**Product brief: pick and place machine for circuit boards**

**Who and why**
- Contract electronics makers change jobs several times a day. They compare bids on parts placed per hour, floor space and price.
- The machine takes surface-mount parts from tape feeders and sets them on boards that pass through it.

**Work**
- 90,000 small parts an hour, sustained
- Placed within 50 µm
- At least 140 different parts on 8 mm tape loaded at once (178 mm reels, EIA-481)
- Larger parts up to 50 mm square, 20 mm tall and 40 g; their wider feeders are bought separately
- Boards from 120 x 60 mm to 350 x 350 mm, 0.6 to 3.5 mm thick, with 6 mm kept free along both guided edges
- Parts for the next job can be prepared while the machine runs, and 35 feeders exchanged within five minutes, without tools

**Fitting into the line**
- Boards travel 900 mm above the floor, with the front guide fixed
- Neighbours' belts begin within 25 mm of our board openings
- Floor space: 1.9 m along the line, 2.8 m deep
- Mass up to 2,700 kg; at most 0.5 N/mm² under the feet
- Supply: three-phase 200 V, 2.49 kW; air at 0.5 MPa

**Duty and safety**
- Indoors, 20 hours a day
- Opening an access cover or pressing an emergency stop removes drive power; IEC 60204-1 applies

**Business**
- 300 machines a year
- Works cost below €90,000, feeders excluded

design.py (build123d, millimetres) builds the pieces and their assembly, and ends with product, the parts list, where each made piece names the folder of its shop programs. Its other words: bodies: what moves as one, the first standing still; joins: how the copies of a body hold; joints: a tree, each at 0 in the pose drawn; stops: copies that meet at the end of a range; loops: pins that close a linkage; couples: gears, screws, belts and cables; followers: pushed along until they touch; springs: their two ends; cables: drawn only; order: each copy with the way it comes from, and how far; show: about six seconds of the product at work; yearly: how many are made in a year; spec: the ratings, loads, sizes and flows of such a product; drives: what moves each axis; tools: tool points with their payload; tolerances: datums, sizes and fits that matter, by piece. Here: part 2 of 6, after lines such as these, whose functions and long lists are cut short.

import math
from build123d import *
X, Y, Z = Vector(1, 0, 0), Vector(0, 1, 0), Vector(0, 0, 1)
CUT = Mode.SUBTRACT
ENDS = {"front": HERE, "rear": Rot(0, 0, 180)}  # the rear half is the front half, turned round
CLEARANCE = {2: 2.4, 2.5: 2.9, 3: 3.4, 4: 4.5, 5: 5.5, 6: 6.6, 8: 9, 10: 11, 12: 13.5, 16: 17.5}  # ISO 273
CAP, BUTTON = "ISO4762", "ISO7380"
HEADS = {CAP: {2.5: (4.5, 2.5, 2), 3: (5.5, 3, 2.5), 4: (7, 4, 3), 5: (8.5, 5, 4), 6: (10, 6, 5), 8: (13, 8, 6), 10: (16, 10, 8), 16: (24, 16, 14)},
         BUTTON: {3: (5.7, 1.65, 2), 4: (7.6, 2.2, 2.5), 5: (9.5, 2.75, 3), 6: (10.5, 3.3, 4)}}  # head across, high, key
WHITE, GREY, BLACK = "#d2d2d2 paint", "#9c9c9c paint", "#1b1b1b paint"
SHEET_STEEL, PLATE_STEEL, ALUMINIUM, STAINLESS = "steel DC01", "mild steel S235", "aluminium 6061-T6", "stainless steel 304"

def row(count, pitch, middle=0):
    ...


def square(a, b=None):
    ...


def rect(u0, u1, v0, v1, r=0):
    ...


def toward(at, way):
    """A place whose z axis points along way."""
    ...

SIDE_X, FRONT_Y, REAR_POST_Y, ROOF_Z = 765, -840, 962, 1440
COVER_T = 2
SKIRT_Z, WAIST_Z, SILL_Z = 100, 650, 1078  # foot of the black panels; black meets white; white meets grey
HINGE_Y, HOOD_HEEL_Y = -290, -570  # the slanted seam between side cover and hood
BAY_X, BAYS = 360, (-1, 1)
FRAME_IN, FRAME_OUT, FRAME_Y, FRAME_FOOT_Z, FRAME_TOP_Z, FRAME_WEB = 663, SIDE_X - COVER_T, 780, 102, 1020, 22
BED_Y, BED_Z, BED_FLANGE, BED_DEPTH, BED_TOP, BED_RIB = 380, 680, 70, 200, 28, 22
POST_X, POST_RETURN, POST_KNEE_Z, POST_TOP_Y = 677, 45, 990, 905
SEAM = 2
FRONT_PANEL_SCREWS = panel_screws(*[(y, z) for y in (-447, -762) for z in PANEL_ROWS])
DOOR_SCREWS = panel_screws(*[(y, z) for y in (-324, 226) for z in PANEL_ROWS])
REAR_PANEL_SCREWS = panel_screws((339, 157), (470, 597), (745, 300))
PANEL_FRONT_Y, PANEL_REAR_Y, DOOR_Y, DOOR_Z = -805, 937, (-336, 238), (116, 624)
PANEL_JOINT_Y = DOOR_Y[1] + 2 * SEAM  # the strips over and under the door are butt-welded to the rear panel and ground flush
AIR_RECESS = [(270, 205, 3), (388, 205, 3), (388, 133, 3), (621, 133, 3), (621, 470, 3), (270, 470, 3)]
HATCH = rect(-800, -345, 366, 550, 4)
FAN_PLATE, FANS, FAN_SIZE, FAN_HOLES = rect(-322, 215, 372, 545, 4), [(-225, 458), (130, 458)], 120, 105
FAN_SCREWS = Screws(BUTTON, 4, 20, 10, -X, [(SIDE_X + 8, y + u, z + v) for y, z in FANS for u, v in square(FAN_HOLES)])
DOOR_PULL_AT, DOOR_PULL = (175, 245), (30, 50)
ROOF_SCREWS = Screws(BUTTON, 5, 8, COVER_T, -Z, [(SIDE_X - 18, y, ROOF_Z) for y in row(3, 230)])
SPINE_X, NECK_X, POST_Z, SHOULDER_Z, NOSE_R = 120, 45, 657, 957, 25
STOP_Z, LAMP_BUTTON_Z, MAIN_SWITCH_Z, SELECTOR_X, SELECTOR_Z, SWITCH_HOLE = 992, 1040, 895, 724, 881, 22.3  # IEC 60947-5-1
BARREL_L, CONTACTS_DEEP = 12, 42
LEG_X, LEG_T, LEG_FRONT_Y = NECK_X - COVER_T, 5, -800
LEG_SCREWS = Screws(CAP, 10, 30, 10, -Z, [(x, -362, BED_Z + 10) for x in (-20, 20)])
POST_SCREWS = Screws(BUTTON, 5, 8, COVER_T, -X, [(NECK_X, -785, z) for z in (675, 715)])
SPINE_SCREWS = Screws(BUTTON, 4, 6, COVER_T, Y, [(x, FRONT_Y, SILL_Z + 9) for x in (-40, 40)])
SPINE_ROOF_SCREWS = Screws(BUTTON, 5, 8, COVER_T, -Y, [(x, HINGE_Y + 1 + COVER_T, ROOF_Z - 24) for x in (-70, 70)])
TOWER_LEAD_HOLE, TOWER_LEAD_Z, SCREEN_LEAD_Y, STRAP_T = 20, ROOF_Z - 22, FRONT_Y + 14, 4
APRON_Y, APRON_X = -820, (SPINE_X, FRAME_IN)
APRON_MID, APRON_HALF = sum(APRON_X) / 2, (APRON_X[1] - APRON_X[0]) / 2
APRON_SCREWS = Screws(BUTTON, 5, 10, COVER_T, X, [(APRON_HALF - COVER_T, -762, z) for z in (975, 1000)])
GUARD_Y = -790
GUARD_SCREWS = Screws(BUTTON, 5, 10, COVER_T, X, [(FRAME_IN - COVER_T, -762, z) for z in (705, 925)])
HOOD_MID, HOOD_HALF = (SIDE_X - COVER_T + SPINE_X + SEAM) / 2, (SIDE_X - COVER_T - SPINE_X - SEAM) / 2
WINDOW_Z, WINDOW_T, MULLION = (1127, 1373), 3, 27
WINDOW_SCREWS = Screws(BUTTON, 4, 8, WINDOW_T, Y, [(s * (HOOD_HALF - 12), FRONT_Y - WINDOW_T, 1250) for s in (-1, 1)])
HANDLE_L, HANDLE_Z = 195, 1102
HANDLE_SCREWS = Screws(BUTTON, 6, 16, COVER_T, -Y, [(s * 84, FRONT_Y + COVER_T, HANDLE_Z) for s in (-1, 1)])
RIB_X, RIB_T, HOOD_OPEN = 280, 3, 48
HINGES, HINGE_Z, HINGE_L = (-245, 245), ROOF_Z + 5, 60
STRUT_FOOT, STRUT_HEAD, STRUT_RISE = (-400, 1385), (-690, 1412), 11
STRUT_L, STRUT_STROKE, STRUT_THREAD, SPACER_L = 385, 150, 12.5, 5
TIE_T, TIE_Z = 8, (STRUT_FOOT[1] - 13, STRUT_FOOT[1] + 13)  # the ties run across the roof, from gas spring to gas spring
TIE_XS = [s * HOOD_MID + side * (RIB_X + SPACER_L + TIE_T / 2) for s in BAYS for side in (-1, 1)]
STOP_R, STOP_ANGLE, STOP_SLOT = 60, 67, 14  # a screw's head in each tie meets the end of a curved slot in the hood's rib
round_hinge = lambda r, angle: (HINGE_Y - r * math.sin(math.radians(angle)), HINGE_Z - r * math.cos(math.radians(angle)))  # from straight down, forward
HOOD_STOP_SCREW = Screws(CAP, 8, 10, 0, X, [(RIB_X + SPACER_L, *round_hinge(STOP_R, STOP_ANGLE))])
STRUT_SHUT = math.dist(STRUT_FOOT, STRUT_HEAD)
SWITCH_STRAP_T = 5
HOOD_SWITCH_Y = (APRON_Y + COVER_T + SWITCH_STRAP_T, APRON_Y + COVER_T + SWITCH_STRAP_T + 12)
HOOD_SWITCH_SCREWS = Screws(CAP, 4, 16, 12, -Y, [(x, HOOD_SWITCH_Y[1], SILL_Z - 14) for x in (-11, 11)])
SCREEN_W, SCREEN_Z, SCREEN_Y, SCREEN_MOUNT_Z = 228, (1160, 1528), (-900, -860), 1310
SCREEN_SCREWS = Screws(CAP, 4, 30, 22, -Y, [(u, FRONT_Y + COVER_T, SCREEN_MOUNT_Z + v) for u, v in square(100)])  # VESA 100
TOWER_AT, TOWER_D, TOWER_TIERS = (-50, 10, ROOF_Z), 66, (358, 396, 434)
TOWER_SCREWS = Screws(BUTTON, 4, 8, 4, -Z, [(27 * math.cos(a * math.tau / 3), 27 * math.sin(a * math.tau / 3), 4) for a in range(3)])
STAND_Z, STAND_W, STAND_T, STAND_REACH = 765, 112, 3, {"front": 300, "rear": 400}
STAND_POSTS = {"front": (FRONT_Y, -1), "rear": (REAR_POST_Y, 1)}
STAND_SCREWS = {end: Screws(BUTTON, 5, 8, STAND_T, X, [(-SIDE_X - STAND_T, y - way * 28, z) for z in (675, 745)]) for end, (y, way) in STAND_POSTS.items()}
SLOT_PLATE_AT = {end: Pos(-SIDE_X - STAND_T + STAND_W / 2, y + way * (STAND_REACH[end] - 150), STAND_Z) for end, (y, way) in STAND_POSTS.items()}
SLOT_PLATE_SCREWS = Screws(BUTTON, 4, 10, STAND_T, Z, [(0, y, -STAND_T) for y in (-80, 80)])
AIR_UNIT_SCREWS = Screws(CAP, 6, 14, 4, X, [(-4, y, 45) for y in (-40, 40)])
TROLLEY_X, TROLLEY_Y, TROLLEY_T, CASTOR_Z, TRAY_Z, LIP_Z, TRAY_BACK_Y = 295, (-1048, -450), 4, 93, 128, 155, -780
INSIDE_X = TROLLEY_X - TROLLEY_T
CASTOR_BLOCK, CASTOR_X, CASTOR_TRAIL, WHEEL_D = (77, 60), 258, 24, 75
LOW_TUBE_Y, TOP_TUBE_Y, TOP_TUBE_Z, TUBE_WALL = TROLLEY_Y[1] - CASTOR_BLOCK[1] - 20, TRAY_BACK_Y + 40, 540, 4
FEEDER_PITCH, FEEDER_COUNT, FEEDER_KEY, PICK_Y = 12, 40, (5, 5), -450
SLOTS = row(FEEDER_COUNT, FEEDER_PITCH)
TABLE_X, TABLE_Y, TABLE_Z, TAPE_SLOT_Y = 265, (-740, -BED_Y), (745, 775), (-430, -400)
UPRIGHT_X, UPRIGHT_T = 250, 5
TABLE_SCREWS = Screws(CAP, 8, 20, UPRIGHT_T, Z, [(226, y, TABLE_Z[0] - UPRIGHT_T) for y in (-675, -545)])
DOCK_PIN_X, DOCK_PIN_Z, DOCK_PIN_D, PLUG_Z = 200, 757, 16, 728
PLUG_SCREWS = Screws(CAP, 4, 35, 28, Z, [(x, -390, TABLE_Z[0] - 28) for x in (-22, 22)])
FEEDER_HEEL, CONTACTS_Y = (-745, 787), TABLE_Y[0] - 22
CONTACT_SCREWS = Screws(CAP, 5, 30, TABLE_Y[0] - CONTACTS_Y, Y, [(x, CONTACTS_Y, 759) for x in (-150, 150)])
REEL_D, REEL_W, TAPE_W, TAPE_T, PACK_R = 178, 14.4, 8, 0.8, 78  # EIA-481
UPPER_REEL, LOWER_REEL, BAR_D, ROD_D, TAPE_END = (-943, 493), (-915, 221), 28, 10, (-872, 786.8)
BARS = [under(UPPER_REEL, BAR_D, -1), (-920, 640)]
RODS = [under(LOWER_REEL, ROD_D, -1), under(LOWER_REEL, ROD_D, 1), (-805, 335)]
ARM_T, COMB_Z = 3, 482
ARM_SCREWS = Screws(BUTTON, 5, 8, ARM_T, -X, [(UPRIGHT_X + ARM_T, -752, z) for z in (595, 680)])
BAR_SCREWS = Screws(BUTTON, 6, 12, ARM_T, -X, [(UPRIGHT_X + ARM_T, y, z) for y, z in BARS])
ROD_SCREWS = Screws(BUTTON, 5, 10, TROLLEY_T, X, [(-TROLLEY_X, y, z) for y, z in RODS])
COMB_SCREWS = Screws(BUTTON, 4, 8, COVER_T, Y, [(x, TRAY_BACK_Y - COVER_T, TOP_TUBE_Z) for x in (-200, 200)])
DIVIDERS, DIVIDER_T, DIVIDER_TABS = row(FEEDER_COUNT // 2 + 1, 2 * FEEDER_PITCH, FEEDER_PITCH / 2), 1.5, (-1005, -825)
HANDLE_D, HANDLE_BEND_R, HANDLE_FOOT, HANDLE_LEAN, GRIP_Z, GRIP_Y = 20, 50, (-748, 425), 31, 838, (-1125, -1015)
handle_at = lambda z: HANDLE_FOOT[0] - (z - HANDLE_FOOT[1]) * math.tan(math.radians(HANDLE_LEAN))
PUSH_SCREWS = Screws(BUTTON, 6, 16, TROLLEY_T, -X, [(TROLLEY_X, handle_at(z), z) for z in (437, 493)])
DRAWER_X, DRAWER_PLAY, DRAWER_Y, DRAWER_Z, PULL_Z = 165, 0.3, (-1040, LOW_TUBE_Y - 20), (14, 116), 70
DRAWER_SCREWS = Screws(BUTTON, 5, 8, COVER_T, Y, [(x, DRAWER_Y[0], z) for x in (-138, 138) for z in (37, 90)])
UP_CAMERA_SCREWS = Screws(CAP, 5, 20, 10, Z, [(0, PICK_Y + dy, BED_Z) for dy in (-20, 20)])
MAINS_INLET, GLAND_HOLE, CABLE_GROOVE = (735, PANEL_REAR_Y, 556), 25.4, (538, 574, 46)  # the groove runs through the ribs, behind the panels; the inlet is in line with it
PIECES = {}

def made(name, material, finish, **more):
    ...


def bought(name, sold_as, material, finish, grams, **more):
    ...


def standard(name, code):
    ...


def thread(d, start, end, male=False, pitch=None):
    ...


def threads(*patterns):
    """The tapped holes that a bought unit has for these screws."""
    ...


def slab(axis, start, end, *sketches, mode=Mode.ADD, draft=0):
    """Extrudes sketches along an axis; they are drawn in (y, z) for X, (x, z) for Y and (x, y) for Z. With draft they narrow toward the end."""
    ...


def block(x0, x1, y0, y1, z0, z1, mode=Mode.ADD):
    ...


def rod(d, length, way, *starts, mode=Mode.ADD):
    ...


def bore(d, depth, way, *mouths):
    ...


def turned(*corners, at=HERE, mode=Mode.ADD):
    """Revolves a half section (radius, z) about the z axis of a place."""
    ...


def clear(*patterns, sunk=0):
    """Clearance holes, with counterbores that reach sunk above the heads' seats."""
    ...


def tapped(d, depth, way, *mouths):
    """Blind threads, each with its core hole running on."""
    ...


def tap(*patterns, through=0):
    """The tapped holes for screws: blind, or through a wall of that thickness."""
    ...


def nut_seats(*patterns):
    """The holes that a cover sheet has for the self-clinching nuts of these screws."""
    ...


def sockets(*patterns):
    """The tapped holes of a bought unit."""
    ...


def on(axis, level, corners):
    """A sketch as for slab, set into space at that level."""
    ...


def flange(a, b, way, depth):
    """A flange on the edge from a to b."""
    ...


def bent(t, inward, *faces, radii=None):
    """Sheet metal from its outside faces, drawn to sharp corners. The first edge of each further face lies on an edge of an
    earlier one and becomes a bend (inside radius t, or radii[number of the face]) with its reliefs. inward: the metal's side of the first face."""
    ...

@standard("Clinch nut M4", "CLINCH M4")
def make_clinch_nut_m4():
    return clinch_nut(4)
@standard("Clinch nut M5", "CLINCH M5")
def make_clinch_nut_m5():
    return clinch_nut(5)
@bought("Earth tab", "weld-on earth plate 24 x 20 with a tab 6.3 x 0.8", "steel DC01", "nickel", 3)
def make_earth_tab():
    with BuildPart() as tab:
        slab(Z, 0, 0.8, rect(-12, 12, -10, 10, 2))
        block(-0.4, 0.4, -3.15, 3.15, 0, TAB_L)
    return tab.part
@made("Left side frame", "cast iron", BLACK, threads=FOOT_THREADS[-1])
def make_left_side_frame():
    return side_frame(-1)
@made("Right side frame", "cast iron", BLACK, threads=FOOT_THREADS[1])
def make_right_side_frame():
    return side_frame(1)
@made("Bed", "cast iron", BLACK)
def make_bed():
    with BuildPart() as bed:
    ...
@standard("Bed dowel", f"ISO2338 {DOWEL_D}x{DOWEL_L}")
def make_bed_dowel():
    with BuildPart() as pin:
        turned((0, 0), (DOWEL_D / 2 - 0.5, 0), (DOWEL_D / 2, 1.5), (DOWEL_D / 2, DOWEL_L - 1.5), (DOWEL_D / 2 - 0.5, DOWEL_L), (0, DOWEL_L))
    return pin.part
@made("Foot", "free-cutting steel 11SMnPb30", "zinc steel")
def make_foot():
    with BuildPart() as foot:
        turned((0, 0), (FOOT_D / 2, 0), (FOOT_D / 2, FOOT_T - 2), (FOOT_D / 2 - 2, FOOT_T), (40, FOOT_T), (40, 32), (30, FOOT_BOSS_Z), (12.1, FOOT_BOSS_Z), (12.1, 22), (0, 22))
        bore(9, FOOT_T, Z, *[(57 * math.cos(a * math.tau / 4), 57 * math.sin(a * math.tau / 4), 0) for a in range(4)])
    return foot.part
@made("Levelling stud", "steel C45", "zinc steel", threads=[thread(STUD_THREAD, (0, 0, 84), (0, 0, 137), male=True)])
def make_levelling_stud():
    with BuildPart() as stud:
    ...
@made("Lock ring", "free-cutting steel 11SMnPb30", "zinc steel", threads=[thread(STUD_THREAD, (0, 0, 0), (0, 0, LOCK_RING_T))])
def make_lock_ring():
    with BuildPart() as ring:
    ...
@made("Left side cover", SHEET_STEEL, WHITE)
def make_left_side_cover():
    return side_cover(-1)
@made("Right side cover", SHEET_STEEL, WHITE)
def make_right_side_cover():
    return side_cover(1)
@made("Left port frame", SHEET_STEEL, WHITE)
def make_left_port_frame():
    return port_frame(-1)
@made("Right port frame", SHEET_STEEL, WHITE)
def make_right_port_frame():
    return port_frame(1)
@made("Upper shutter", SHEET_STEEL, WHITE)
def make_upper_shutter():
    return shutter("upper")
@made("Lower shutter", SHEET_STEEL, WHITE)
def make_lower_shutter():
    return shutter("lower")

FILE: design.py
def front_panel(s):
    x, notch, end = s * SIDE_X, SKIRT_Z + 20, PANEL_JOINT_Y
    corners = [(PANEL_FRONT_Y, notch), (-610, notch), (-610, SKIRT_Z), (end, SKIRT_Z), (end, DOOR_Z[0] - SEAM), (DOOR_Y[0] - SEAM, DOOR_Z[0] - SEAM),
               (DOOR_Y[0] - SEAM, DOOR_Z[1] + SEAM), (end, DOOR_Z[1] + SEAM), (end, WAIST_Z), (PANEL_FRONT_Y, WAIST_Z)]
    with BuildPart() as panel:
        bent(COVER_T, X * -s, on(X, x, corners), flange((x, PANEL_FRONT_Y, notch), (x, PANEL_FRONT_Y, WAIST_Z), X * -s, SIDE_X - POST_X),
             flange((s * POST_X, PANEL_FRONT_Y, notch), (s * POST_X, PANEL_FRONT_Y, WAIST_Z), Y, 22))
        clear(FRONT_PANEL_SCREWS.side(s))
    return panel.part


@made("Left front panel", SHEET_STEEL, BLACK)
def make_left_front_panel():
    return front_panel(-1)


@made("Right front panel", SHEET_STEEL, BLACK)
def make_right_front_panel():
    return front_panel(1)


@made("Panel stiffener", SHEET_STEEL, BLACK)
def make_panel_stiffener():
    with BuildPart() as plate:
        slab(X, SIDE_X, SIDE_X + COVER_T, HATCH)
    return plate.part


def rear_panel(s):
    x, y0 = s * SIDE_X, PANEL_JOINT_Y
    toe, knee, top = Vector(x, 815, 113), Vector(x, PANEL_REAR_Y, 523), Vector(x, PANEL_REAR_Y, WAIST_Z)
    heel = toe + X.cross(knee - toe).normalized() * 6  # the edge runs square into the bend
    with BuildPart() as panel:
        bent(COVER_T, X * -s, on(X, x, [(y0, SKIRT_Z), (650, SKIRT_Z), (650, heel.Z), (heel.Y, heel.Z), (toe.Y, toe.Z), (knee.Y, knee.Z), (top.Y, top.Z), (y0, WAIST_Z)]),
             flange(toe, knee - (knee - toe).normalized() * 2, X * -s, SIDE_X - POST_X), flange(knee + Z * 2, top, X * -s, SIDE_X - POST_X))
        if s < 0:
            slab(X, x, x + COVER_T, AIR_RECESS, mode=CUT)
        else:
            bore(GLAND_HOLE, COVER_T, -Y, MAINS_INLET)
        clear(REAR_PANEL_SCREWS.side(s))
    return panel.part


@made("Left rear panel", SHEET_STEEL, BLACK)
def make_left_rear_panel():
    return rear_panel(-1)


@made("Right rear panel", SHEET_STEEL, BLACK)
def make_right_rear_panel():
    return rear_panel(1)


def fan_holes():
    bore(FAN_SIZE - 6, 2 * COVER_T, X, *[(FRAME_OUT, y, z) for y, z in FANS])
    clear(FAN_SCREWS)


@made("Door", SHEET_STEEL, BLACK)
def make_door():
    with BuildPart() as door:
        slab(X, FRAME_OUT, SIDE_X, rect(*DOOR_Y, *DOOR_Z, 3))
        slab(X, FRAME_OUT, SIDE_X, [(DOOR_PULL_AT[0] + u, DOOR_PULL_AT[1] + v, r) for u, v, r in rect(*row(2, DOOR_PULL[0]), *row(2, DOOR_PULL[1]), 3)], mode=CUT)
        fan_holes()
        clear(DOOR_SCREWS)
    return door.part


@made("Fan plate", SHEET_STEEL, BLACK)
def make_fan_plate():
    with BuildPart() as plate:
        slab(X, SIDE_X, SIDE_X + COVER_T, FAN_PLATE)
        fan_holes()
    return plate.part


@bought("Fan guard", "fan guard 120 with filter mat", "ABS", "#242424 plastic", 45)
def make_fan_guard():
    with BuildPart() as guard:
        slab(Z, 0, 11, rect(-62, 62, -62, 62, 6))
        with BuildSketch():
            for r in (57, 44, 31):
                Circle(r)
                Circle(r - 9, mode=CUT)
            with PolarLocations(0, 4):
                Rectangle(130, 4, rotation=22.5, mode=CUT)
                Rectangle(130, 4, rotation=67.5, mode=CUT)
        extrude(amount=11, mode=CUT)
        bore(4.5, 11, Z, *[(u, v, 0) for u, v in square(FAN_HOLES)])
        bore(9, 5, Z, *[(u, v, 6) for u, v in square(FAN_HOLES)])
    return guard.part


@bought("Fan", "fan 120 x 25, 24 V 3 W", "PBT-GF30", "black plastic", 160, threads=[thread(4, (u, v, 0), (u, v, -12)) for u, v in square(FAN_HOLES)])
def make_fan():
    with BuildPart() as fan:
        slab(Z, 0, -25, rect(-FAN_SIZE / 2, FAN_SIZE / 2, -FAN_SIZE / 2, FAN_SIZE / 2, 6))
        bore(FAN_SIZE - 4, 25, -Z, (0, 0, 0))
        rod(44, 22, -Z, (0, 0, -2))
        with Locations((0, 0, -13)), PolarLocations(39, 7):
            Box(42, 28, 1.5, rotation=(35, 0, 0))
        bore(4, 12, -Z, *[(u, v, 0) for u, v in square(FAN_HOLES)])
    return fan.part


@bought("Air unit", "air preparation unit: shut-off valve, filter regulator and mist separator, 0.5 MPa, with pressure switch", "aluminium A380", "aluminium", 1900)
def make_air_unit():
    with BuildPart() as unit:
        block(-4, 0, -55, 55, -20, 56)
        block(-66, -4, -125, 140, -25, 25)
        turned((3.5, -25), (7, -25), (7, -33), (6, -33), (6, -40), (4.75, -42), (6, -44), (5, -53), (3.5, -53), at=Pos(-38, 130, 0))  # plug nipple NW 7.2 for the shop's air
        for y in (-85, 0, 85):
            turned((0, -48), (30, -48), (30, 25), (20, 36), (0, 36), at=Pos(-38, y, 0))
        turned((0, -100), (17, -100), (19, -48), (0, -48), at=Pos(-38, -85, 0))
        rod(42, 8, -X, (-66, -85, -4))
        clear(AIR_UNIT_SCREWS)
    return unit.part


@bought("Air unit bowl", PIECES["Air unit"]["bought"], "PC", "#303030 plastic", 150)
def make_air_unit_bowl():
    with BuildPart() as bowl:
        turned((0, -190), (9, -190), (9, -160), (27, -150, 8), (27, -48), (0, -48))
    return bowl.part


# ======================================================================== roof, centre posts, aprons
@made("Roof", SHEET_STEEL, WHITE)
def make_roof():
    y, x = -HINGE_Y - 1, SIDE_X
    with BuildPart() as roof:
        bent(COVER_T, -Z, on(Z, ROOF_Z, [(-x, -y + 6), (-x + 8, -y + 6), (-x + 8, -y), (x - 8, -y), (x - 8, -y + 6), (x, -y + 6), (x, y - 6), (x - 8, y - 6), (x - 8, y), (-x + 8, y), (-x + 8, y - 6), (-x, y - 6)]),
             *[flange((-x + 8, s * y, ROOF_Z), (x - 8, s * y, ROOF_Z), -Z, 70) for s in (-1, 1)])
        clear(ROOF_SCREWS, ROOF_SCREWS.side(-1))
        bore(TOWER_LEAD_HOLE, COVER_T, -Z, TOWER_AT)
        nut_seats(TOWER_SCREWS.moved(Pos(TOWER_AT)))
        clear(*[SPINE_ROOF_SCREWS.moved(end) for end in ENDS.values()])
        bore(TOWER_LEAD_HOLE, COVER_T, -Y, (0, y, TOWER_LEAD_Z))
        slab(Y, -y, y, *[rect(u - TIE_T / 2 - 0.2, u + TIE_T / 2 + 0.2, ROOF_Z - 71, TIE_Z[1]) for u in TIE_XS], mode=CUT)  # notches for the ties
    return roof.part


@made("Roof tie", PLATE_STEEL, WHITE)
def make_roof_tie():
    (y, z), (v, w), (low, high) = STRUT_FOOT, round_hinge(STOP_R, STOP_ANGLE), TIE_Z
    half = [(y - 13, low, 10), (y - 13, high, 10), (v - 25, high, 5), (v - 11, w + 12, 10), (v + 11, w + 12, 10), (v + 25, high, 5)]
    with BuildPart() as tie:
        slab(X, -TIE_T / 2, TIE_T / 2, half + [(-a, b, r) for a, b, r in half[::-1]])
        for s in (-1, 1):
            bore(6, TIE_T, X, (-TIE_T / 2, s * y, z))
            bore(HOOD_STOP_SCREW.d, TIE_T, X, (-TIE_T / 2, s * v, w))
    return tie.part


@made("Spine", SHEET_STEEL, GREY)
def make_spine():
    x, rear = SPINE_X, HINGE_Y + 1
    with BuildPart() as spine:
        bent(COVER_T, -Z, on(Z, ROOF_Z, rect(-x, x, FRONT_Y, rear)), flange((-x, FRONT_Y, ROOF_Z), (x, FRONT_Y, ROOF_Z), -Z, ROOF_Z - SILL_Z),
             flange((-x, rear, ROOF_Z), (x, rear, ROOF_Z), -Z, 40), radii={1: NOSE_R - COVER_T})
        clear(SPINE_SCREWS, SCREEN_SCREWS)
        bore(30, COVER_T, Y, (0, FRONT_Y, SCREEN_MOUNT_Z))
        bore(TOWER_LEAD_HOLE, COVER_T, -Y, (0, rear, TOWER_LEAD_Z))
        nut_seats(SPINE_ROOF_SCREWS)
    return spine.part


@made("Centre post", SHEET_STEEL, WHITE)
def make_centre_post():
    half = [(NECK_X, POST_Z), (NECK_X, SHOULDER_Z - 22), (NECK_X + 22, SHOULDER_Z), (SPINE_X, SHOULDER_Z), (SPINE_X, SILL_Z)]
    with BuildPart() as post:
        bent(COVER_T, Y, on(Y, FRONT_Y, half + [(-x, z) for x, z in half[::-1]]),
             *[flange((s * NECK_X, FRONT_Y, POST_Z), (s * NECK_X, FRONT_Y, SHOULDER_Z - 36), Y, 68) for s in (-1, 1)],
             *[flange((s * SPINE_X, FRONT_Y, SHOULDER_Z), (s * SPINE_X, FRONT_Y, SILL_Z), Y, 92) for s in (-1, 1)])
        bore(SWITCH_HOLE, COVER_T, Y, *[(0, FRONT_Y, z) for z in (STOP_Z, LAMP_BUTTON_Z, MAIN_SWITCH_Z)])
        for s in BAYS:
            clear(POST_SCREWS.side(s))
            nut_seats(APRON_SCREWS.side(-s).moved(Pos(s * APRON_MID, 0, 0)))
    return post.part


@made("Post strap", PLATE_STEEL, WHITE)
def make_post_strap():
    with BuildPart() as strap:
        slab(Y, FRONT_Y + COVER_T, FRONT_Y + COVER_T + STRAP_T, rect(-70, 70, SILL_Z - 18, SILL_Z + 20, 3))
        tap(SPINE_SCREWS, through=STRAP_T)
    return strap.part


@made("Switch strap", PLATE_STEEL, GREY)
def make_switch_strap():
    with BuildPart() as strap:
        slab(Y, APRON_Y + COVER_T, HOOD_SWITCH_Y[0], rect(-30, 30, SILL_Z - 28, SILL_Z - 2, 3))
        tap(HOOD_SWITCH_SCREWS, through=SWITCH_STRAP_T)
    return strap.part


LEG_CORNERS = [(LEG_FRONT_Y, 730), (LEG_FRONT_Y, WAIST_Z - 30), (-660, 130), (-BED_Y - 5, 130), (-BED_Y - 5, BED_Z + 1), (-347, BED_Z + 1), (-347, 730)]


@made("Leg side", PLATE_STEEL, BLACK)
def make_leg_side():
    with BuildPart() as side:
        slab(X, LEG_X - LEG_T, LEG_X, LEG_CORNERS)
        tap(POST_SCREWS, through=LEG_T)
    return side.part


@made("Leg front", PLATE_STEEL, BLACK)
def make_leg_front():
    x, (top, knee, toe) = LEG_X - LEG_T, [Vector(0, *c) for c in LEG_CORNERS[:3]]
    with BuildPart() as front:
        bent(LEG_T, Y, on(Y, top.Y, rect(-x, x, knee.Z, POST_Z + 10)), flange(knee - X * x, knee + X * x, (toe - knee).normalized(), (toe - knee).length - 2))
    return front.part


@made("Leg plate", PLATE_STEEL, BLACK)
def make_leg_plate():
    with BuildPart() as plate:
        slab(Z, BED_Z, BED_Z + 10, rect(-LEG_X + LEG_T, LEG_X - LEG_T, -520, -347))
        clear(LEG_SCREWS)
        clear(UP_CAMERA_SCREWS)
    return plate.part


@made("Apron", SHEET_STEEL, GREY)
def make_apron():
    x = APRON_HALF
    with BuildPart() as apron:
        bent(COVER_T, Y, on(Y, APRON_Y, rect(-x, x, SHOULDER_Z, SILL_Z)), flange((-x + 5, APRON_Y, SHOULDER_Z), (x - 5, APRON_Y, SHOULDER_Z), -Y, 16),
             *[flange((s * x, APRON_Y, SHOULDER_Z + 6), (s * x, APRON_Y, SILL_Z - 20), Y, 72) for s in (-1, 1)])
        clear(APRON_SCREWS, APRON_SCREWS.side(-1))
    return apron.part


def bay_guard(s):
    x = s * FRAME_IN
    corners = [(FRAME_IN, 660), (630, 660), (630, 790), (606, 790), (606, 878), (640, 878), (640, 893), (624, 893), (606, 909), (606, 953), (FRAME_IN, 953)]
    with BuildPart() as guard:
        bent(COVER_T, Y, on(Y, GUARD_Y, [(s * u, z) for u, z in corners]), flange((x, GUARD_Y, 660), (x, GUARD_Y, 953), Y, 42))
        clear(GUARD_SCREWS.side(s))
    return guard.part


@made("Left bay guard", SHEET_STEEL, WHITE)
def make_left_bay_guard():
    return bay_guard(-1)


@made("Right bay guard", SHEET_STEEL, WHITE)
def make_right_bay_guard():
    return bay_guard(1)


# ======================================================================== hoods
@made("Hood shell", SHEET_STEEL, GREY)
def make_hood_shell():
    x = HOOD_HALF
    with BuildPart() as shell:
        bent(COVER_T, -Z, on(Z, ROOF_Z, rect(-x, x, FRONT_Y, HINGE_Y - 1)), flange((-x, FRONT_Y, ROOF_Z), (x, FRONT_Y, ROOF_Z), -Z, ROOF_Z - SILL_Z),
             flange((-x, FRONT_Y, SILL_Z), (x, FRONT_Y, SILL_Z), Y, 36), radii={1: NOSE_R - COVER_T})
        slab(Y, FRONT_Y, FRONT_Y + COVER_T, rect(-x + MULLION, x - MULLION, WINDOW_Z[0] + 10, WINDOW_Z[1] - 10, 6), mode=CUT)
        clear(HANDLE_SCREWS)
        nut_seats(WINDOW_SCREWS)
    return shell.part


@made("Hood side", SHEET_STEEL, GREY)
def make_hood_side():
    with BuildPart() as side:
        slab(X, 0, COVER_T, [(FRONT_Y, SILL_Z), (HOOD_HEEL_Y - 1, SILL_Z), (HINGE_Y - 2, ROOF_Z), (FRONT_Y, ROOF_Z, NOSE_R)])
    return side.part


@made("Hood rib", PLATE_STEEL, GREY)
def make_hood_rib():
    y, z = FRONT_Y + COVER_T, ROOF_Z - COVER_T
    with BuildPart() as rib:
        slab(X, 0, RIB_T, [(y, SILL_Z + 40), (y + 20, SILL_Z + 40), (y + 45, z - 42, 40), (HINGE_Y - 65, z - 42, 10), (HINGE_Y - 35, z - 67, 15), (HINGE_Y - 3.5, z - 67, 8), (HINGE_Y - 3.5, z), (y, z, NOSE_R)])
        end = STOP_ANGLE - HOOD_OPEN + math.degrees((STOP_SLOT - HEADS[CAP][8][0]) / 2 / STOP_R)
        with BuildSketch(Plane.YZ):
            SlotArc(Edge.make_three_point_arc(*[round_hinge(STOP_R, a) for a in (end, STOP_ANGLE - HOOD_OPEN / 2, STOP_ANGLE + 2)]), STOP_SLOT)
        extrude(amount=RIB_T, mode=CUT)
        bore(CLEARANCE[6], RIB_T, X, (0, *STRUT_HEAD))
    return rib.part


@made("Window", "PC", "#383838 clear")
def make_window():
    with BuildPart() as pane:
        slab(Y, FRONT_Y - WINDOW_T, FRONT_Y, rect(-HOOD_HALF, HOOD_HALF, *WINDOW_Z, 2))
        bore(6.6, WINDOW_T, Y, *WINDOW_SCREWS.heads)  # wide, so that the pane can grow
    return pane.part


@bought("Hood handle", "bow handle 195, M6", "PA6-GF30", "#242424 plastic", 70, threads=threads(HANDLE_SCREWS))
def make_hood_handle():
    x, y = HANDLE_L / 2, FRONT_Y
    with BuildPart() as handle:
        slab(Z, HANDLE_Z - 12, HANDLE_Z + 12, [(-x, y), (-x, y - 12, 6), (-x + 32, y - 42, 30), (x - 32, y - 42, 30), (x, y - 12, 6), (x, y), (x - 28, y), (x - 40, y - 28, 14), (-x + 40, y - 28, 14), (-x + 28, y)])
        fillet([e for e in handle.edges() if abs(abs(e.center().Z - HANDLE_Z) - 12) < 0.01 and e.center().Y < y - 0.01], 5)
        sockets(HANDLE_SCREWS)
    return handle.part


HINGE = "weld-on butt hinge 60 x 60 with a drive-out pin"


def hinge_leaf(way):
    with BuildPart() as part:
        block(-HINGE_L / 2, HINGE_L / 2, HINGE_Y + way * 5.5, HINGE_Y + way * 30, ROOF_Z, ROOF_Z + 3)
        for x0, x1 in ((-30, -15.2), (15.2, 30)) if way > 0 else ((-15, 15),):
            rod(9.6, x1 - x0, X, (x0, HINGE_Y, HINGE_Z))
            block(x0, x1, HINGE_Y + way * 2.5, HINGE_Y + way * 6, ROOF_Z + 0.4, ROOF_Z + 3)
        bore(4.98 if way > 0 else 5.1, HINGE_L, X, (-HINGE_L / 2, HINGE_Y, HINGE_Z))
    return part.part


@bought("Hinge roof leaf", HINGE, PLATE_STEEL, WHITE, 48)
def make_hinge_roof_leaf():
    return hinge_leaf(1)


@bought("Hinge hood leaf", HINGE, PLATE_STEEL, GREY, 48)
def make_hinge_hood_leaf():
    return hinge_leaf(-1)


@bought("Hinge pin", HINGE, "steel C45", "zinc steel", 9)
def make_hinge_pin():
    with BuildPart() as pin:
        rod(5, HINGE_L, X, (-HINGE_L / 2, HINGE_Y, HINGE_Z))
    return pin.part


GAS_SPRING = f"gas spring 8/18, stroke {STRUT_STROKE}, length {STRUT_L}, 200 N, ball sockets"


def ball_socket(x, way):
    turned((0, 8), (8, 8), (8, 18), (0, 18), at=Pos(x, 0, 0))
    rod(10, 14, X * way, (x + 6 * way, 0, STRUT_RISE))
    with Locations((x, 0, STRUT_RISE)):
        Sphere(5.1, mode=CUT)


@bought("Gas spring stud", GAS_SPRING, "zinc steel", "zinc steel", 9, threads=[thread(6, (0, 0, 0), (0, 0, -STRUT_THREAD), male=True)])
def make_gas_spring_stud():
    with BuildPart() as stud:
        turned((0, -STRUT_THREAD), (3, -STRUT_THREAD), (3, 0), (4.5, 0), (4.5, 3.8), (2.7, 3.8), (2.7, STRUT_RISE), (0, STRUT_RISE))
        with Locations((0, 0, STRUT_RISE)):
            Sphere(5)
    return stud.part


@bought("Gas spring tube", GAS_SPRING, PLATE_STEEL, "black paint", 120)
def make_gas_spring_tube():
    with BuildPart() as tube:
        rod(18, 192, X, (20, 0, STRUT_RISE))
        bore(8.1, 10, -X, (212, 0, STRUT_RISE))
        bore(15.1, 176, -X, (202, 0, STRUT_RISE))
        ball_socket(0, 1)
    return tube.part


@bought("Gas spring rod", GAS_SPRING, "steel C45", "chrome", 90)
def make_gas_spring_rod():
    with BuildPart() as piston:
        piston_x = 202 - (STRUT_L - STRUT_SHUT)
        rod(8, STRUT_SHUT - 20 - piston_x, X, (piston_x, 0, STRUT_RISE))
        rod(15, 10, -X, (piston_x, 0, STRUT_RISE))
        ball_socket(STRUT_SHUT, -1)
    return piston.part


@standard("Strut nut", "ISO7040 M6")
def make_strut_nut():
    with BuildPart() as nut:
        with BuildSketch():
            RegularPolygon(5, 6, major_radius=False)
        extrude(amount=5.2)
        turned((0, 5.2), (4.7, 5.2), (4, 7), (0, 7))
        bore(6, 7, Z, (0, 0, 0))
    return nut.part


@bought("Strut spacer", f"round spacer 12 x {SPACER_L} for M6", "steel", "zinc steel", 3)
def make_strut_spacer():
    with BuildPart() as spacer:
        turned((3.1, 0), (6, 0), (6, -SPACER_L), (3.1, -SPACER_L))
    return spacer.part


@bought("Hood switch", "inductive safety switch, two channels, 24 V, on within 4 mm of steel", "PBT-GF30", "#c0281e plastic", 40)
def make_hood_switch():
    with BuildPart() as switch:
        block(-18, 18, *HOOD_SWITCH_Y, SILL_Z - 28, SILL_Z - 2)
        clear(HOOD_SWITCH_SCREWS)
    return switch.part


# ======================================================================== controls; their z axis points out of the panel
BARREL, COLLAR = ([thread(22, (0, 0, -COVER_T), (0, 0, -BARREL_L), male, 1)] for male in (True, False))


def barrel():
    rod(22, BARREL_L, -Z, (0, 0, 0))


def collar():
    turned((11, -COVER_T), (14.5, -COVER_T), (14.5, -BARREL_L), (11, -BARREL_L))


@bought("Contact block", "switch contact block 24 V 6 A on a mounting collar M22 x 1", "PA6", "#404448 plastic", 30, threads=COLLAR)
def make_contact_block():
    with BuildPart() as contacts:
        collar()
        block(-15, 15, -18, 18, -BARREL_L, -CONTACTS_DEEP)
    return contacts.part


@bought("Main switch block", "load switch block, three poles, 32 A, on a mounting collar M22 x 1", "PA6 V0", "#404448 plastic", 110, threads=COLLAR)
def make_main_switch_block():
    with BuildPart() as contacts:
        collar()
        block(-22, 22, -24, 24, -BARREL_L, -CONTACTS_DEEP)
    return contacts.part


@bought("Ring nut", "ring nut M22 x 1", "PA6", "black plastic", 3, threads=COLLAR)
def make_ring_nut():
    with BuildPart() as nut:
        collar()
    return nut.part


@bought("Stand socket", "round socket, 22 mm mounting, 24 V, for a feeder on the set-up stand", "PA6", "#303030 plastic", 25, threads=BARREL)
def make_stand_socket():
    with BuildPart() as socket:
        turned((0, 0), (14, 0), (14, 4), (11, 4), (11, 36), (12.5, 36), (12.5, 50), (9, 50), (9, 42), (0, 42))
        barrel()
    return socket.part


E_STOP = "emergency stop 22, 40 mm head, twist release, 2 NC"


@bought("Emergency stop plate", E_STOP, "PA6", "#d8c81e plastic", 20, threads=BARREL)
def make_emergency_stop_plate():
    with BuildPart() as body:
        turned((0, 0), (30, 0), (30, 1.5), (15, 1.5), (14, 16), (0, 16))
        barrel()
    return body.part


@bought("Emergency stop button", E_STOP, "PA6", "#e01820 plastic", 15)
def make_emergency_stop_button():
    with BuildPart() as head:
        turned((0, 16), (11, 16), (11, 21), (20, 22), (20, 33, 3), (0, 35))
    return head.part


@bought("Start button", "push button 22, flush, lit 24 V, 1 NO", "PA6", "white plastic", 10, threads=BARREL)
def make_start_button():
    with BuildPart() as button:
        turned((0, 0), (14.5, 0), (14.5, 7, 1.5), (11.5, 7), (11.5, 5), (11, 5), (11, 7), (0, 7))
        barrel()
    return button.part


SELECTOR = "selector switch 22, two positions, 24 V, for the trolley locks"


@bought("Selector body", SELECTOR, "PA6", "#e0e0e0 plastic", 12, threads=BARREL)
def make_selector_body():
    with BuildPart() as body:
        turned((0, 0), (17, 0), (17, 3), (14.5, 8), (0, 8))
        barrel()
    return body.part


@bought("Selector knob", SELECTOR, "PA6", "#14844a plastic", 6)
def make_selector_knob():
    with BuildPart() as knob:
        turned((0, 8), (12.5, 8), (12, 15, 2), (0, 15))
        slab(Z, 15, 26, rect(-3, 3, -11, 11, 2))
    return knob.part


@bought("Main switch", "rotary handle for a main switch, lockable, 22 mm mounting", "PA6", "#202020 plastic", 70, threads=BARREL)
def make_main_switch():
    with BuildPart() as switch:
        slab(Z, 0, 8, rect(-32, 32, -32, 32, 3))
        turned((0, 8), (30, 8), (30, 22), (27, 22), (27, 12), (0, 12))
        slab(Z, 12, 36, rect(-26, 26, -6, 6, 4))
        barrel()
    return switch.part


@bought("Hole plug", "blanking plug 22", "PA6", "#202020 plastic", 6, threads=BARREL)
def make_hole_plug():
    with BuildPart() as plug:
        turned((0, 0), (14.5, 0), (14, 3), (0, 3))
        barrel()
    return plug.part


SCREEN = "touchscreen 15.6 inch, portrait, 24 V 18 W, with camera bar, VESA 100"
glass_outline = lambda room: rect(-SCREEN_W / 2 + 12 - room, SCREEN_W / 2 - 12 + room, SCREEN_Z[0] + 14 - room, SCREEN_Z[1] - 12 + room, 2 + room)


@bought("Screen", SCREEN, "PC-ABS", "#262626 plastic", 2300, threads=threads(SCREEN_SCREWS))
def make_screen():
    with BuildPart() as screen:
        slab(Y, SCREEN_Y[0], SCREEN_Y[0] + 18, rect(-SCREEN_W / 2, SCREEN_W / 2, *SCREEN_Z, 10))
        fillet(screen.faces().sort_by(Axis.Y)[0].edges(), 3)
        slab(Y, SCREEN_Y[0] + 18, SCREEN_Y[1], rect(-SCREEN_W / 2 + 5, SCREEN_W / 2 - 5, SCREEN_Z[0] + 30, SCREEN_Z[1] - 70, 12), draft=12)
        slab(Y, SCREEN_Y[0] + 2, SCREEN_Y[0] + 17, rect(-41, 41, SCREEN_Z[1] - 6, SCREEN_Z[1] + 14, 5))
        bore(5, 1, Y, (0, SCREEN_Y[0] + 2, SCREEN_Z[1] + 7))
        slab(Y, SCREEN_Y[0], SCREEN_Y[0] + 2, glass_outline(1.2), mode=CUT)
        sockets(SCREEN_SCREWS)
    return screen.part


@bought("Screen glass", SCREEN, "glass", "#0c1420 plastic", 300)
def make_screen_glass():
    with BuildPart() as glass:
        slab(Y, SCREEN_Y[0] + 0.5, SCREEN_Y[0] + 2, glass_outline(0))
    return glass.part


@made("Screen mount", ALUMINIUM, "black anodised aluminium")
def make_screen_mount():
    with BuildPart() as mount:
        slab(Y, SCREEN_Y[1], FRONT_Y, rect(-60, 60, SCREEN_MOUNT_Z - 60, SCREEN_MOUNT_Z + 60, 8))
        slab(Y, SCREEN_Y[1], FRONT_Y, rect(-40, 40, SCREEN_MOUNT_Z - 40, SCREEN_MOUNT_Z + 40, 12), mode=CUT)
        clear(SCREEN_SCREWS)
    return mount.part


@bought("Screen grommet", "rubber grommet for a 30 mm hole, 30 x 24, 2 mm panel", "rubber", "black rubber", 4.22, flexible=True)
def make_screen_grommet():
    hole, way, across, lip, wall = 30, 24, 37, 2.2, COVER_T
    with BuildPart() as ring:
        with Locations((0, 0, lip / 2), (0, 0, -wall - lip / 2)):
            Cylinder(across / 2, lip)
        fillet(ring.edges(), 0.4 * lip)
        rod(hole, wall, -Z, (0, 0, 0))
        bore(way, wall + 2 * lip, -Z, (0, 0, lip))
        fillet(ring.edges().filter_by(GeomType.CIRCLE).filter_by(lambda e: abs(e.radius - way / 2) < 0.01), 0.2 * lip)
    return ring.part


@bought("Cable clamp", "self-adhesive cable clamp for a 7 mm cable", "PA6", "black plastic", 3)
def make_cable_clamp():
    y, z = FRONT_Y + COVER_T, SCREEN_MOUNT_Z - 38
    with BuildPart() as clamp:
        slab(Z, z - 8, z + 8, [(-13, y), (13, y), (13, y + 2), (6, y + 2), (6, SCREEN_LEAD_Y + 6, 4), (-6, SCREEN_LEAD_Y + 6, 4), (-6, y + 2), (-13, y + 2)])
        bore(7, 16, Z, (0, SCREEN_LEAD_Y, z - 8))
    return clamp.part


def push_in_grommet(wall):
    r = TOWER_LEAD_HOLE / 2
    with BuildPart() as ring:
        turned((7.5, -2), (r + 2, -2), (r + 2, 0), (r, 0), (r, wall), (r + 1, wall), (r, wall + 2), (7.5, wall + 2))
    return ring.part


@bought("Roof grommet", "push-in rubber grommet with a tapered lip, for a 20 mm hole, 20 x 15, 4 mm panel", "rubber EPDM", "black rubber", 2)
def make_roof_grommet():
    return push_in_grommet(2 * COVER_T)


@bought("Tower grommet", "push-in rubber grommet with a tapered lip, for a 20 mm hole, 20 x 15, 2 mm panel", "rubber EPDM", "black rubber", 2)
def make_tower_grommet():
    return push_in_grommet(COVER_T)


TOWER = "signal tower, three lamps, 24 V 4 W, on a pole"


@bought("Tower pole", TOWER, "aluminium 6063-T6", "aluminium", 220)
def make_tower_pole():
    with BuildPart() as pole:
        turned((7, 3), (13, 3), (13, 0), (35, 0), (35, 4), (16, 4), (14, 22), (10, 22), (10, 292), (7, 292))
        clear(TOWER_SCREWS)
    return pole.part


@bought("Tower base", TOWER, "ABS", "white plastic", 120)
def make_tower_base():
    with BuildPart() as base:
        turned((0, 292), (15, 292), (15, 316), (TOWER_D / 2, 320, 4), (TOWER_D / 2, TOWER_TIERS[0] - 7), (0, TOWER_TIERS[0] - 7))
    return base.part


@bought("Tower ring", TOWER, "ABS", "#8a8a8a plastic", 12)
def make_tower_ring():
    with BuildPart() as ring:
        rod(TOWER_D, 7, -Z, (0, 0, 0))
    return ring.part


def tower_lamp():
    with BuildPart() as lamp:
        rod(TOWER_D - 1, TOWER_TIERS[1] - TOWER_TIERS[0] - 7, Z, (0, 0, 0))
    return lamp.part


@bought("Tower green lamp", TOWER, "PC", "#46dc14 plastic", 45)
def make_tower_green_lamp():
    return tower_lamp()


@bought("Tower lamp", TOWER, "PC", "#f0f0f0 plastic", 45)
def make_tower_lamp():
    return tower_lamp()


# ======================================================================== feeder set-up stands on the left posts
def stand(end):
    (post, way), reach = STAND_POSTS[end], STAND_REACH[end]
    x0, x1, y = -SIDE_X - STAND_T, -SIDE_X - STAND_T + STAND_W, lambda out: post + way * out
    gap = 2 * STAND_T + 1
    nose = [(reach - 75, 685), (reach - gap, 685)] if end == "front" else [(reach - 30, 738), (reach - gap, 738)]
    cheek = [(3, STAND_Z), (reach - gap, STAND_Z), *nose[::-1], *([(reach - 115, 706)] if end == "front" else []), (0.28 * reach, 654), (-45, 654), (-45, STAND_Z - 10), (3, STAND_Z - 10)]
    drop = [(x0 + gap, STAND_Z), (x1 - gap, STAND_Z), (x1 - gap, STAND_Z - 25)] + ([(x0 + 32, 705), (x0 + 32, 678), (x0 + gap, 678)] if end == "front" else [(x0 + gap, STAND_Z - 25)])
    with BuildPart() as bracket:
        bent(STAND_T, -Z, on(Z, STAND_Z, rect(x0, x1, y(3), y(reach))), on(X, x0, [(y(out), z) for out, z in cheek]),
             flange((x1, y(3), STAND_Z), (x1, y(reach - gap), STAND_Z), -Z, 28), on(Y, y(reach), drop))
        slab(X, x0, x0 + STAND_T, [(y(18), 672, 4), (y(0.26 * reach), 672, 4), (y(0.62 * reach), 735, 2), (y(18), 735, 4)], mode=CUT)
        clear(STAND_SCREWS[end], SLOT_PLATE_SCREWS.moved(SLOT_PLATE_AT[end]))
    return bracket.part


@made("Front set-up stand", STAINLESS, "stainless steel")
def make_front_setup_stand():
    return stand("front")


@made("Rear set-up stand", STAINLESS, "stainless steel")
def make_rear_setup_stand():
    return stand("rear")


@made("Slot plate", ALUMINIUM, "anodised aluminium")
def make_slot_plate():
    with BuildPart() as plate:
        slab(Z, 0, 12, rect(-52, 52, -110, 110, 2))
        slab(Z, 12, 12 - FEEDER_KEY[1] - 1, *[rect(x - FEEDER_KEY[0] / 2, x + FEEDER_KEY[0] / 2, -111, 111) for x in row(8, FEEDER_PITCH)], mode=CUT)
        slab(Z, 12, 6, *[rect(-55, 55, y - 7, y + 7) for y in (-80, 0, 80)], mode=CUT)
        tap(SLOT_PLATE_SCREWS, through=6)
    return plate.part

# ======================================================================== trolleys
def trolley_side(s):
    x, toe, knee = s * TROLLEY_X, Vector(s * TROLLEY_X, TROLLEY_Y[0], LIP_Z), Vector(s * TROLLEY_X, TRAY_BACK_Y, 420)
    slope = (knee - toe).normalized()
    corners = [(TROLLEY_Y[0], CASTOR_Z), (TROLLEY_Y[1], CASTOR_Z), (TROLLEY_Y[1], 200), (-690, 575), (-802, 575, 8), (-802, 445), (knee.Y, knee.Z), (toe.Y, toe.Z)]
    with BuildPart() as side:
        bent(TROLLEY_T, X * -s, on(X, x, corners), flange(toe + slope * 14, knee - slope * 30, X * -s, 22))
        if s < 0:
            clear(ROD_SCREWS)
        else:
            bore(ROD_D + 0.4, TROLLEY_T, X, *[(INSIDE_X, y, z) for y, z in RODS])  # the rods go in through this side
        clear(PUSH_SCREWS.side(s))
    return side.part


@made("Left trolley side", PLATE_STEEL, BLACK)
def make_left_trolley_side():
    return trolley_side(-1)


@made("Right trolley side", PLATE_STEEL, BLACK)
def make_right_trolley_side():
    return trolley_side(1)


@made("Reel tray", SHEET_STEEL, BLACK)
def make_reel_tray():
    x, y = INSIDE_X, TRAY_BACK_Y + COVER_T
    back = [(-x, TRAY_Z), (x, TRAY_Z), (x, 390), (x - 60, 390), (x - 60, COMB_Z), (-x + 60, COMB_Z), (-x + 60, 390), (-x, 390)]
    with BuildPart() as tray:
        bent(COVER_T, Z, on(Z, TRAY_Z, rect(-x, x, TROLLEY_Y[0], y)), flange((-x, TROLLEY_Y[0], TRAY_Z), (x, TROLLEY_Y[0], TRAY_Z), Z, LIP_Z - TRAY_Z), on(Y, y, back))
        slab(Z, TRAY_Z, TRAY_Z + COVER_T, *[rect(u - 1, u + 1, v - 8.15, v + 8.15) for u in DIVIDERS for v in DIVIDER_TABS], mode=CUT)
    return tray.part


def cross_tube(w, h):
    slab(X, -INSIDE_X, INSIDE_X, rect(-w / 2, w / 2, -h / 2, h / 2, TUBE_WALL + 1))
    slab(X, -INSIDE_X, INSIDE_X, rect(-w / 2 + TUBE_WALL, w / 2 - TUBE_WALL, -h / 2 + TUBE_WALL, h / 2 - TUBE_WALL, 1), mode=CUT)


@made("Low tube", PLATE_STEEL, BLACK)
def make_low_tube():
    with BuildPart() as tube:
        cross_tube(40, 40)
        bore(5.5, TUBE_WALL, Z, (0, 0, -20))  # vent
    return tube.part


@made("Top tube", PLATE_STEEL, BLACK)
def make_top_tube():
    with BuildPart() as tube:
        cross_tube(80, 40)
        tap(COMB_SCREWS.moved(Pos(0, -TOP_TUBE_Y, -TOP_TUBE_Z)), through=TUBE_WALL)
    return tube.part


@made("Castor block", PLATE_STEEL, BLACK)
def make_castor_block():
    with BuildPart() as part:
        slab(X, INSIDE_X - CASTOR_X - CASTOR_BLOCK[0], INSIDE_X - CASTOR_X, rect(-CASTOR_BLOCK[1] / 2, CASTOR_BLOCK[1] / 2, CASTOR_Z, TRAY_Z))
        bore(12, TRAY_Z - CASTOR_Z, Z, (0, 0, CASTOR_Z))
    return part.part


CASTOR = "swivel castor 75 with brake, stem M12 x 25, rubber tyre, 60 kg"


@bought("Castor fork", CASTOR, "zinc steel", "zinc steel", 330, threads=[thread(12, (0, 0, CASTOR_Z), (0, 0, CASTOR_Z + 25), male=True)])
def make_castor_fork():
    axle = WHEEL_D / 2
    with BuildPart() as fork:
        turned((0, 79), (27, 79), (29, 83, 2), (24, 88), (12, 88), (12, CASTOR_Z), (6, CASTOR_Z), (6, CASTOR_Z + 25), (0, CASTOR_Z + 25))
        for s in (-1, 1):
            slab(X, s * 15, s * 17.5, [(20, 80), (-20, 80), (-CASTOR_TRAIL - 12, axle - 12, 9), (-CASTOR_TRAIL + 10, axle - 12, 9), (20, 62)])
        rod(8, 44, X, (-22, -CASTOR_TRAIL, axle))
        for s in (-1, 1):
            rod(15, 5, X * s, (s * 17.5, -CASTOR_TRAIL, axle))
        slab(Y, -CASTOR_TRAIL - 30, -CASTOR_TRAIL - 5, [(17.5, 42), (20, 42), (20, 33), (46, 27), (46, 24.5), (17.5, 31)])  # brake pedal
    return fork.part


@bought("Castor wheel", CASTOR, "PA6", "#b0b0b0 plastic", 50)
def make_castor_wheel():
    with BuildPart() as wheel:
        r = WHEEL_D / 2
        turned((4.1, -14), (10, -14), (12, -7), (25, -7), (26, -13), (29, -13), (29, 13), (26, 13), (25, 7), (12, 7), (10, 14), (4.1, 14), at=toward((0, -CASTOR_TRAIL, r), X))
    return wheel.part


@bought("Castor tyre", CASTOR, "rubber NR", "#303030 rubber", 50)
def make_castor_tyre():
    with BuildPart() as tyre:
        r = WHEEL_D / 2
        turned((29, -13), (r, -13, 5), (r, 13, 5), (29, 13), at=toward((0, -CASTOR_TRAIL, r), X))
    return tyre.part


def table_upright(s):
    x, foot = s * UPRIGHT_X, TOP_TUBE_Z + 20
    with BuildPart() as upright:
        bent(UPRIGHT_T, X * -s, on(X, x, [(TRAY_BACK_Y + 5, foot), (TOP_TUBE_Y + 35, foot), (-520, TABLE_Z[0] - 40), (-520, TABLE_Z[0]), (TABLE_Y[0] + 5, TABLE_Z[0]), (TRAY_BACK_Y + 5, 700)]),
             flange((x, -520, TABLE_Z[0]), (x, TABLE_Y[0] + 19, TABLE_Z[0]), X * -s, 42))
        clear(TABLE_SCREWS.side(s))
        tap(ARM_SCREWS.side(s), through=UPRIGHT_T)
    return upright.part


@made("Left table upright", PLATE_STEEL, BLACK)
def make_left_table_upright():
    return table_upright(-1)


@made("Right table upright", PLATE_STEEL, BLACK)
def make_right_table_upright():
    return table_upright(1)


@made("Feeder table", ALUMINIUM, "hard anodised aluminium", threads=[thread(10, (s * DOCK_PIN_X, TABLE_Y[1], DOCK_PIN_Z), (s * DOCK_PIN_X, TAPE_SLOT_Y[1], DOCK_PIN_Z)) for s in (-1, 1)])
def make_feeder_table():
    with BuildPart() as table:
        slab(Z, *TABLE_Z, rect(-TABLE_X, TABLE_X, *TABLE_Y, 4))
        slab(Z, *TABLE_Z, rect(-TABLE_X + 15, TABLE_X - 15, *TAPE_SLOT_Y, 8), mode=CUT)
        slab(Z, TABLE_Z[1], TABLE_Z[1] - FEEDER_KEY[1] - 1, *[rect(x - FEEDER_KEY[0] / 2, x + FEEDER_KEY[0] / 2, TABLE_Y[0] - 1, TAPE_SLOT_Y[0] + 5) for x in SLOTS], mode=CUT)
        tap(TABLE_SCREWS, TABLE_SCREWS.side(-1), PLUG_SCREWS, CONTACT_SCREWS)
        bore(10, TABLE_Y[1] - TAPE_SLOT_Y[1], -Y, *[(s * DOCK_PIN_X, TABLE_Y[1], DOCK_PIN_Z) for s in (-1, 1)])
    return table.part


@made("Dock pin", "alloy steel 42CrMo4", "blackened steel", threads=[thread(10, (0, 0, -3.5), (0, 0, -18), male=True)])
def make_dock_pin():
    r = DOCK_PIN_D / 2
    with BuildPart() as pin:
        turned((0, -18), (4, -18), (5, -17), (5, -3.5), (3.9, -3.5), (3.9, 0), (r, 0), (r, 10.5), (5, 10.5), (5, 19.1), (r, 19.1), (r, 24), (5, 30), (0, 30))
        bore(4.2, DOCK_PIN_D, X, (-r, 0, 5))  # for a tommy bar
    return pin.part


@bought("Trolley plug", "docking plug, 24 poles, 24 V 10 A, self-aligning", "PBT-GF30", "black plastic", 90)
def make_trolley_plug():
    with BuildPart() as plug:
        block(-30, 30, TAPE_SLOT_Y[1] + 1, TABLE_Y[1] - 1, TABLE_Z[0] - 28, TABLE_Z[0])
        turned((0, 0), (9, 0), (9, 18), (7, 21), (0, 21), at=toward((0, TABLE_Y[1] - 1, PLUG_Z), Y))
        clear(PLUG_SCREWS)
    return plug.part


@bought("Contact rail", "feeder connector rail, 40 sockets at 12 mm, 24 V and bus", "PBT-GF30", "black plastic", 420)
def make_contact_rail():
    (y, z), x = FEEDER_HEEL, UPRIGHT_X - UPRIGHT_T - 2
    with BuildPart() as rail:
        slab(X, -x, x, [(CONTACTS_Y, 750), (TABLE_Y[0], 750), (TABLE_Y[0], TABLE_Z[1] - 1), (y - 1, TABLE_Z[1] - 1), (y - 1, z), (CONTACTS_Y, z)])
        clear(CONTACT_SCREWS)
    return rail.part


@made("Reel arm", STAINLESS, "stainless steel")
def make_reel_arm():
    (y0, z0), (y1, z1) = BARS
    with BuildPart() as arm:
        slab(X, UPRIGHT_X, UPRIGHT_X + ARM_T, [(-738, 700, 4), (-812, 700, 10), (y1 - 16, z1 + 12, 10), (y1 - 16, z1 - 17, 10), (-845, 612, 6), (-845, 588, 6), (-897, 582, 12),
                                               (y0 - 22, z0 - 4, 10), (y0 + 4, z0 - 22, 10), (-882, 553, 10), (-800, 566), (-738, 566, 4)])
        clear(ARM_SCREWS, BAR_SCREWS)
    return arm.part


def tie_bar(d, start, end, screws, *ends):
    with BuildPart() as bar:
        rod(d, end - start, X, (start, 0, 0))
        for x in ends:
            tapped(screws.d, screws.length - screws.grip + 2, X * -math.copysign(1, x), (x, 0, 0))
    return bar.part


@made("Reel bar", ALUMINIUM, "anodised aluminium")
def make_reel_bar():
    return tie_bar(BAR_D, -UPRIGHT_X, UPRIGHT_X, BAR_SCREWS, -UPRIGHT_X, UPRIGHT_X)


@made("Reel rod", STAINLESS, "stainless steel")
def make_reel_rod():
    return tie_bar(ROD_D, -INSIDE_X, TROLLEY_X, ROD_SCREWS, -INSIDE_X)


@made("Reel comb", SHEET_STEEL, "#b4b4b4 paint")
def make_reel_comb():
    x, y = UPRIGHT_X - 2, TRAY_BACK_Y
    root = UPPER_REEL[0] + math.sqrt((REEL_D / 2) ** 2 - (UPPER_REEL[1] - COMB_Z) ** 2)  # the reels lean on the roots of the slots
    with BuildPart() as comb:
        bent(COVER_T, -Y, on(Y, y, rect(-x, x, COMB_Z - COVER_T, 575)), flange((-x, y, COMB_Z - COVER_T), (x, y, COMB_Z - COVER_T), -Y, 125))
        slab(Z, COMB_Z - COVER_T, COMB_Z, *[rect(u - REEL_W / 2 - 0.4, u + REEL_W / 2 + 0.4, y - 130, root) for u in SLOTS[::2]], mode=CUT)
        clear(COMB_SCREWS)
    return comb.part


@made("Divider", SHEET_STEEL, BLACK)
def make_divider():
    floor, back, front = TRAY_Z + COVER_T, TRAY_BACK_Y - 4, TROLLEY_Y[0] + 6
    tabs = [c for v in DIVIDER_TABS for c in ((v - 8, floor), (v - 8, TRAY_Z), (v + 8, TRAY_Z), (v + 8, floor))]
    with BuildPart() as divider:
        slab(X, -DIVIDER_T / 2, DIVIDER_T / 2, [(front, floor), *tabs, (back, floor), (back, 318, 4), (-865, 318, 30), (-975, 256, 60), (-1028, 214, 30), (front, 165, 20)])
        bore(ROD_D + 0.4, DIVIDER_T, X, *[(-DIVIDER_T / 2, y, z) for y, z in RODS[:2]])
    return divider.part


@made("Trolley handle", "structural steel S355", "chrome")
def make_trolley_handle():
    with BuildPart() as handle:
        with BuildLine() as path:
            FilletPolyline((0, *HANDLE_FOOT), (0, handle_at(GRIP_Z), GRIP_Z), (0, GRIP_Y[0] + 5, GRIP_Z), radius=HANDLE_BEND_R)
        with BuildSketch(Plane(origin=(0, GRIP_Y[0] + 5, GRIP_Z), z_dir=Y)):
            Circle(HANDLE_D / 2)
        sweep(path=path.line)
        bore(PUSH_SCREWS.d, HANDLE_D, -X, *[(HANDLE_D / 2, p.Y, p.Z) for p in PUSH_SCREWS.heads])  # tapped through, so that it serves both sides
    return handle.part


@bought("Grip", "handle grip 20 x 110", "rubber", "#262626 plastic", 30)
def make_grip():
    length = GRIP_Y[1] - GRIP_Y[0] - 10
    with BuildPart() as grip:
        turned((0, 0), (13.5, 0, 6), (14, length / 2), (12.5, length, 1), (HANDLE_D / 2 - 0.2, length), (HANDLE_D / 2 - 0.2, 5), (0, 5))
    return grip.part


@made("Drawer runner", SHEET_STEEL, BLACK)
def make_drawer_runner():
    x, y, low = DRAWER_X + DRAWER_PLAY, (DRAWER_Y[1] - DRAWER_Y[0]) / 2, DRAWER_Z[0]
    with BuildPart() as runner:
        bent(COVER_T, X, on(X, x, rect(-y, y, low, TRAY_Z)), flange((x, -y, low), (x, y, low), -X, 45), flange((x, -y, TRAY_Z), (x, y, TRAY_Z), X, 28))
    return runner.part


@made("Drawer", SHEET_STEEL, BLACK)
def make_drawer():
    x, (y0, y1), (z0, z1) = DRAWER_X, (DRAWER_Y[0] + COVER_T, DRAWER_Y[1]), DRAWER_Z
    with BuildPart() as drawer:
        bent(COVER_T, Z, on(Z, z0, rect(-x, x, y0, y1)), *[flange((-x + 4.5, y, z0), (x - 4.5, y, z0), Z, z1 - z0) for y in (y0, y1)],
             *[flange((s * x, y0 + 4.5, z0), (s * x, y1 - 4.5, z0), Z, TRAY_Z - DRAWER_PLAY - z0) for s in (-1, 1)])
        slab(Y, y0, y0 + COVER_T, rect(-52, 52, PULL_Z - 20, PULL_Z + 20, 4), mode=CUT)  # room for the pull
        nut_seats(DRAWER_SCREWS)
    return drawer.part


@made("Drawer front", SHEET_STEEL, BLACK)
def make_drawer_front():
    with BuildPart() as front:
        slab(Y, DRAWER_Y[0], DRAWER_Y[0] + COVER_T, rect(-DRAWER_X, DRAWER_X, DRAWER_Z[0] + 0.5, DRAWER_Z[1], 2))
        slab(Y, DRAWER_Y[0], DRAWER_Y[0] + COVER_T, rect(-47, 47, PULL_Z - 16, PULL_Z + 16, 3), mode=CUT)
        clear(DRAWER_SCREWS)
    return front.part


def flush_pull(face, w, h, rim, wall):
    """A snap-in flush pull in a cut-out of w x h; it faces -y."""
    slab(Y, face - 2, face, rect(-w / 2 - rim, w / 2 + rim, -h / 2 - rim * 0.6, h / 2 + rim * 0.6, rim * 0.8))
    slab(Y, face, face + 18, rect(-w / 2 + 0.1, w / 2 - 0.1, -h / 2 + 0.1, h / 2 - 0.1, 3))
    for s in (-1, 1):
        slab(Z, -6, 6, [(s * (w / 2 - 0.2), face + wall), (s * (w / 2 + 0.5), face + wall), (s * (w / 2 - 0.2), face + wall + 5)])
    slab(Y, face - 2, face + 16.5, rect(-w / 2 + 1.6, w / 2 - 1.6, -h / 2 + 3, h / 2 - 3, min(w, h) / 2 - 5), mode=CUT)


@bought("Drawer pull", "snap-in flush pull 114 x 44", "ABS", "#484848 plastic", 20)
def make_drawer_pull():
    with BuildPart() as pull:
        flush_pull(0, 94, 32, 10, COVER_T)
    return pull.part


@bought("Door pull", "snap-in flush pull 36 x 54", "ABS", "#242424 plastic", 10)
def make_door_pull():
    with BuildPart() as pull:
        flush_pull(0, *DOOR_PULL, 3, COVER_T)
    return pull.part
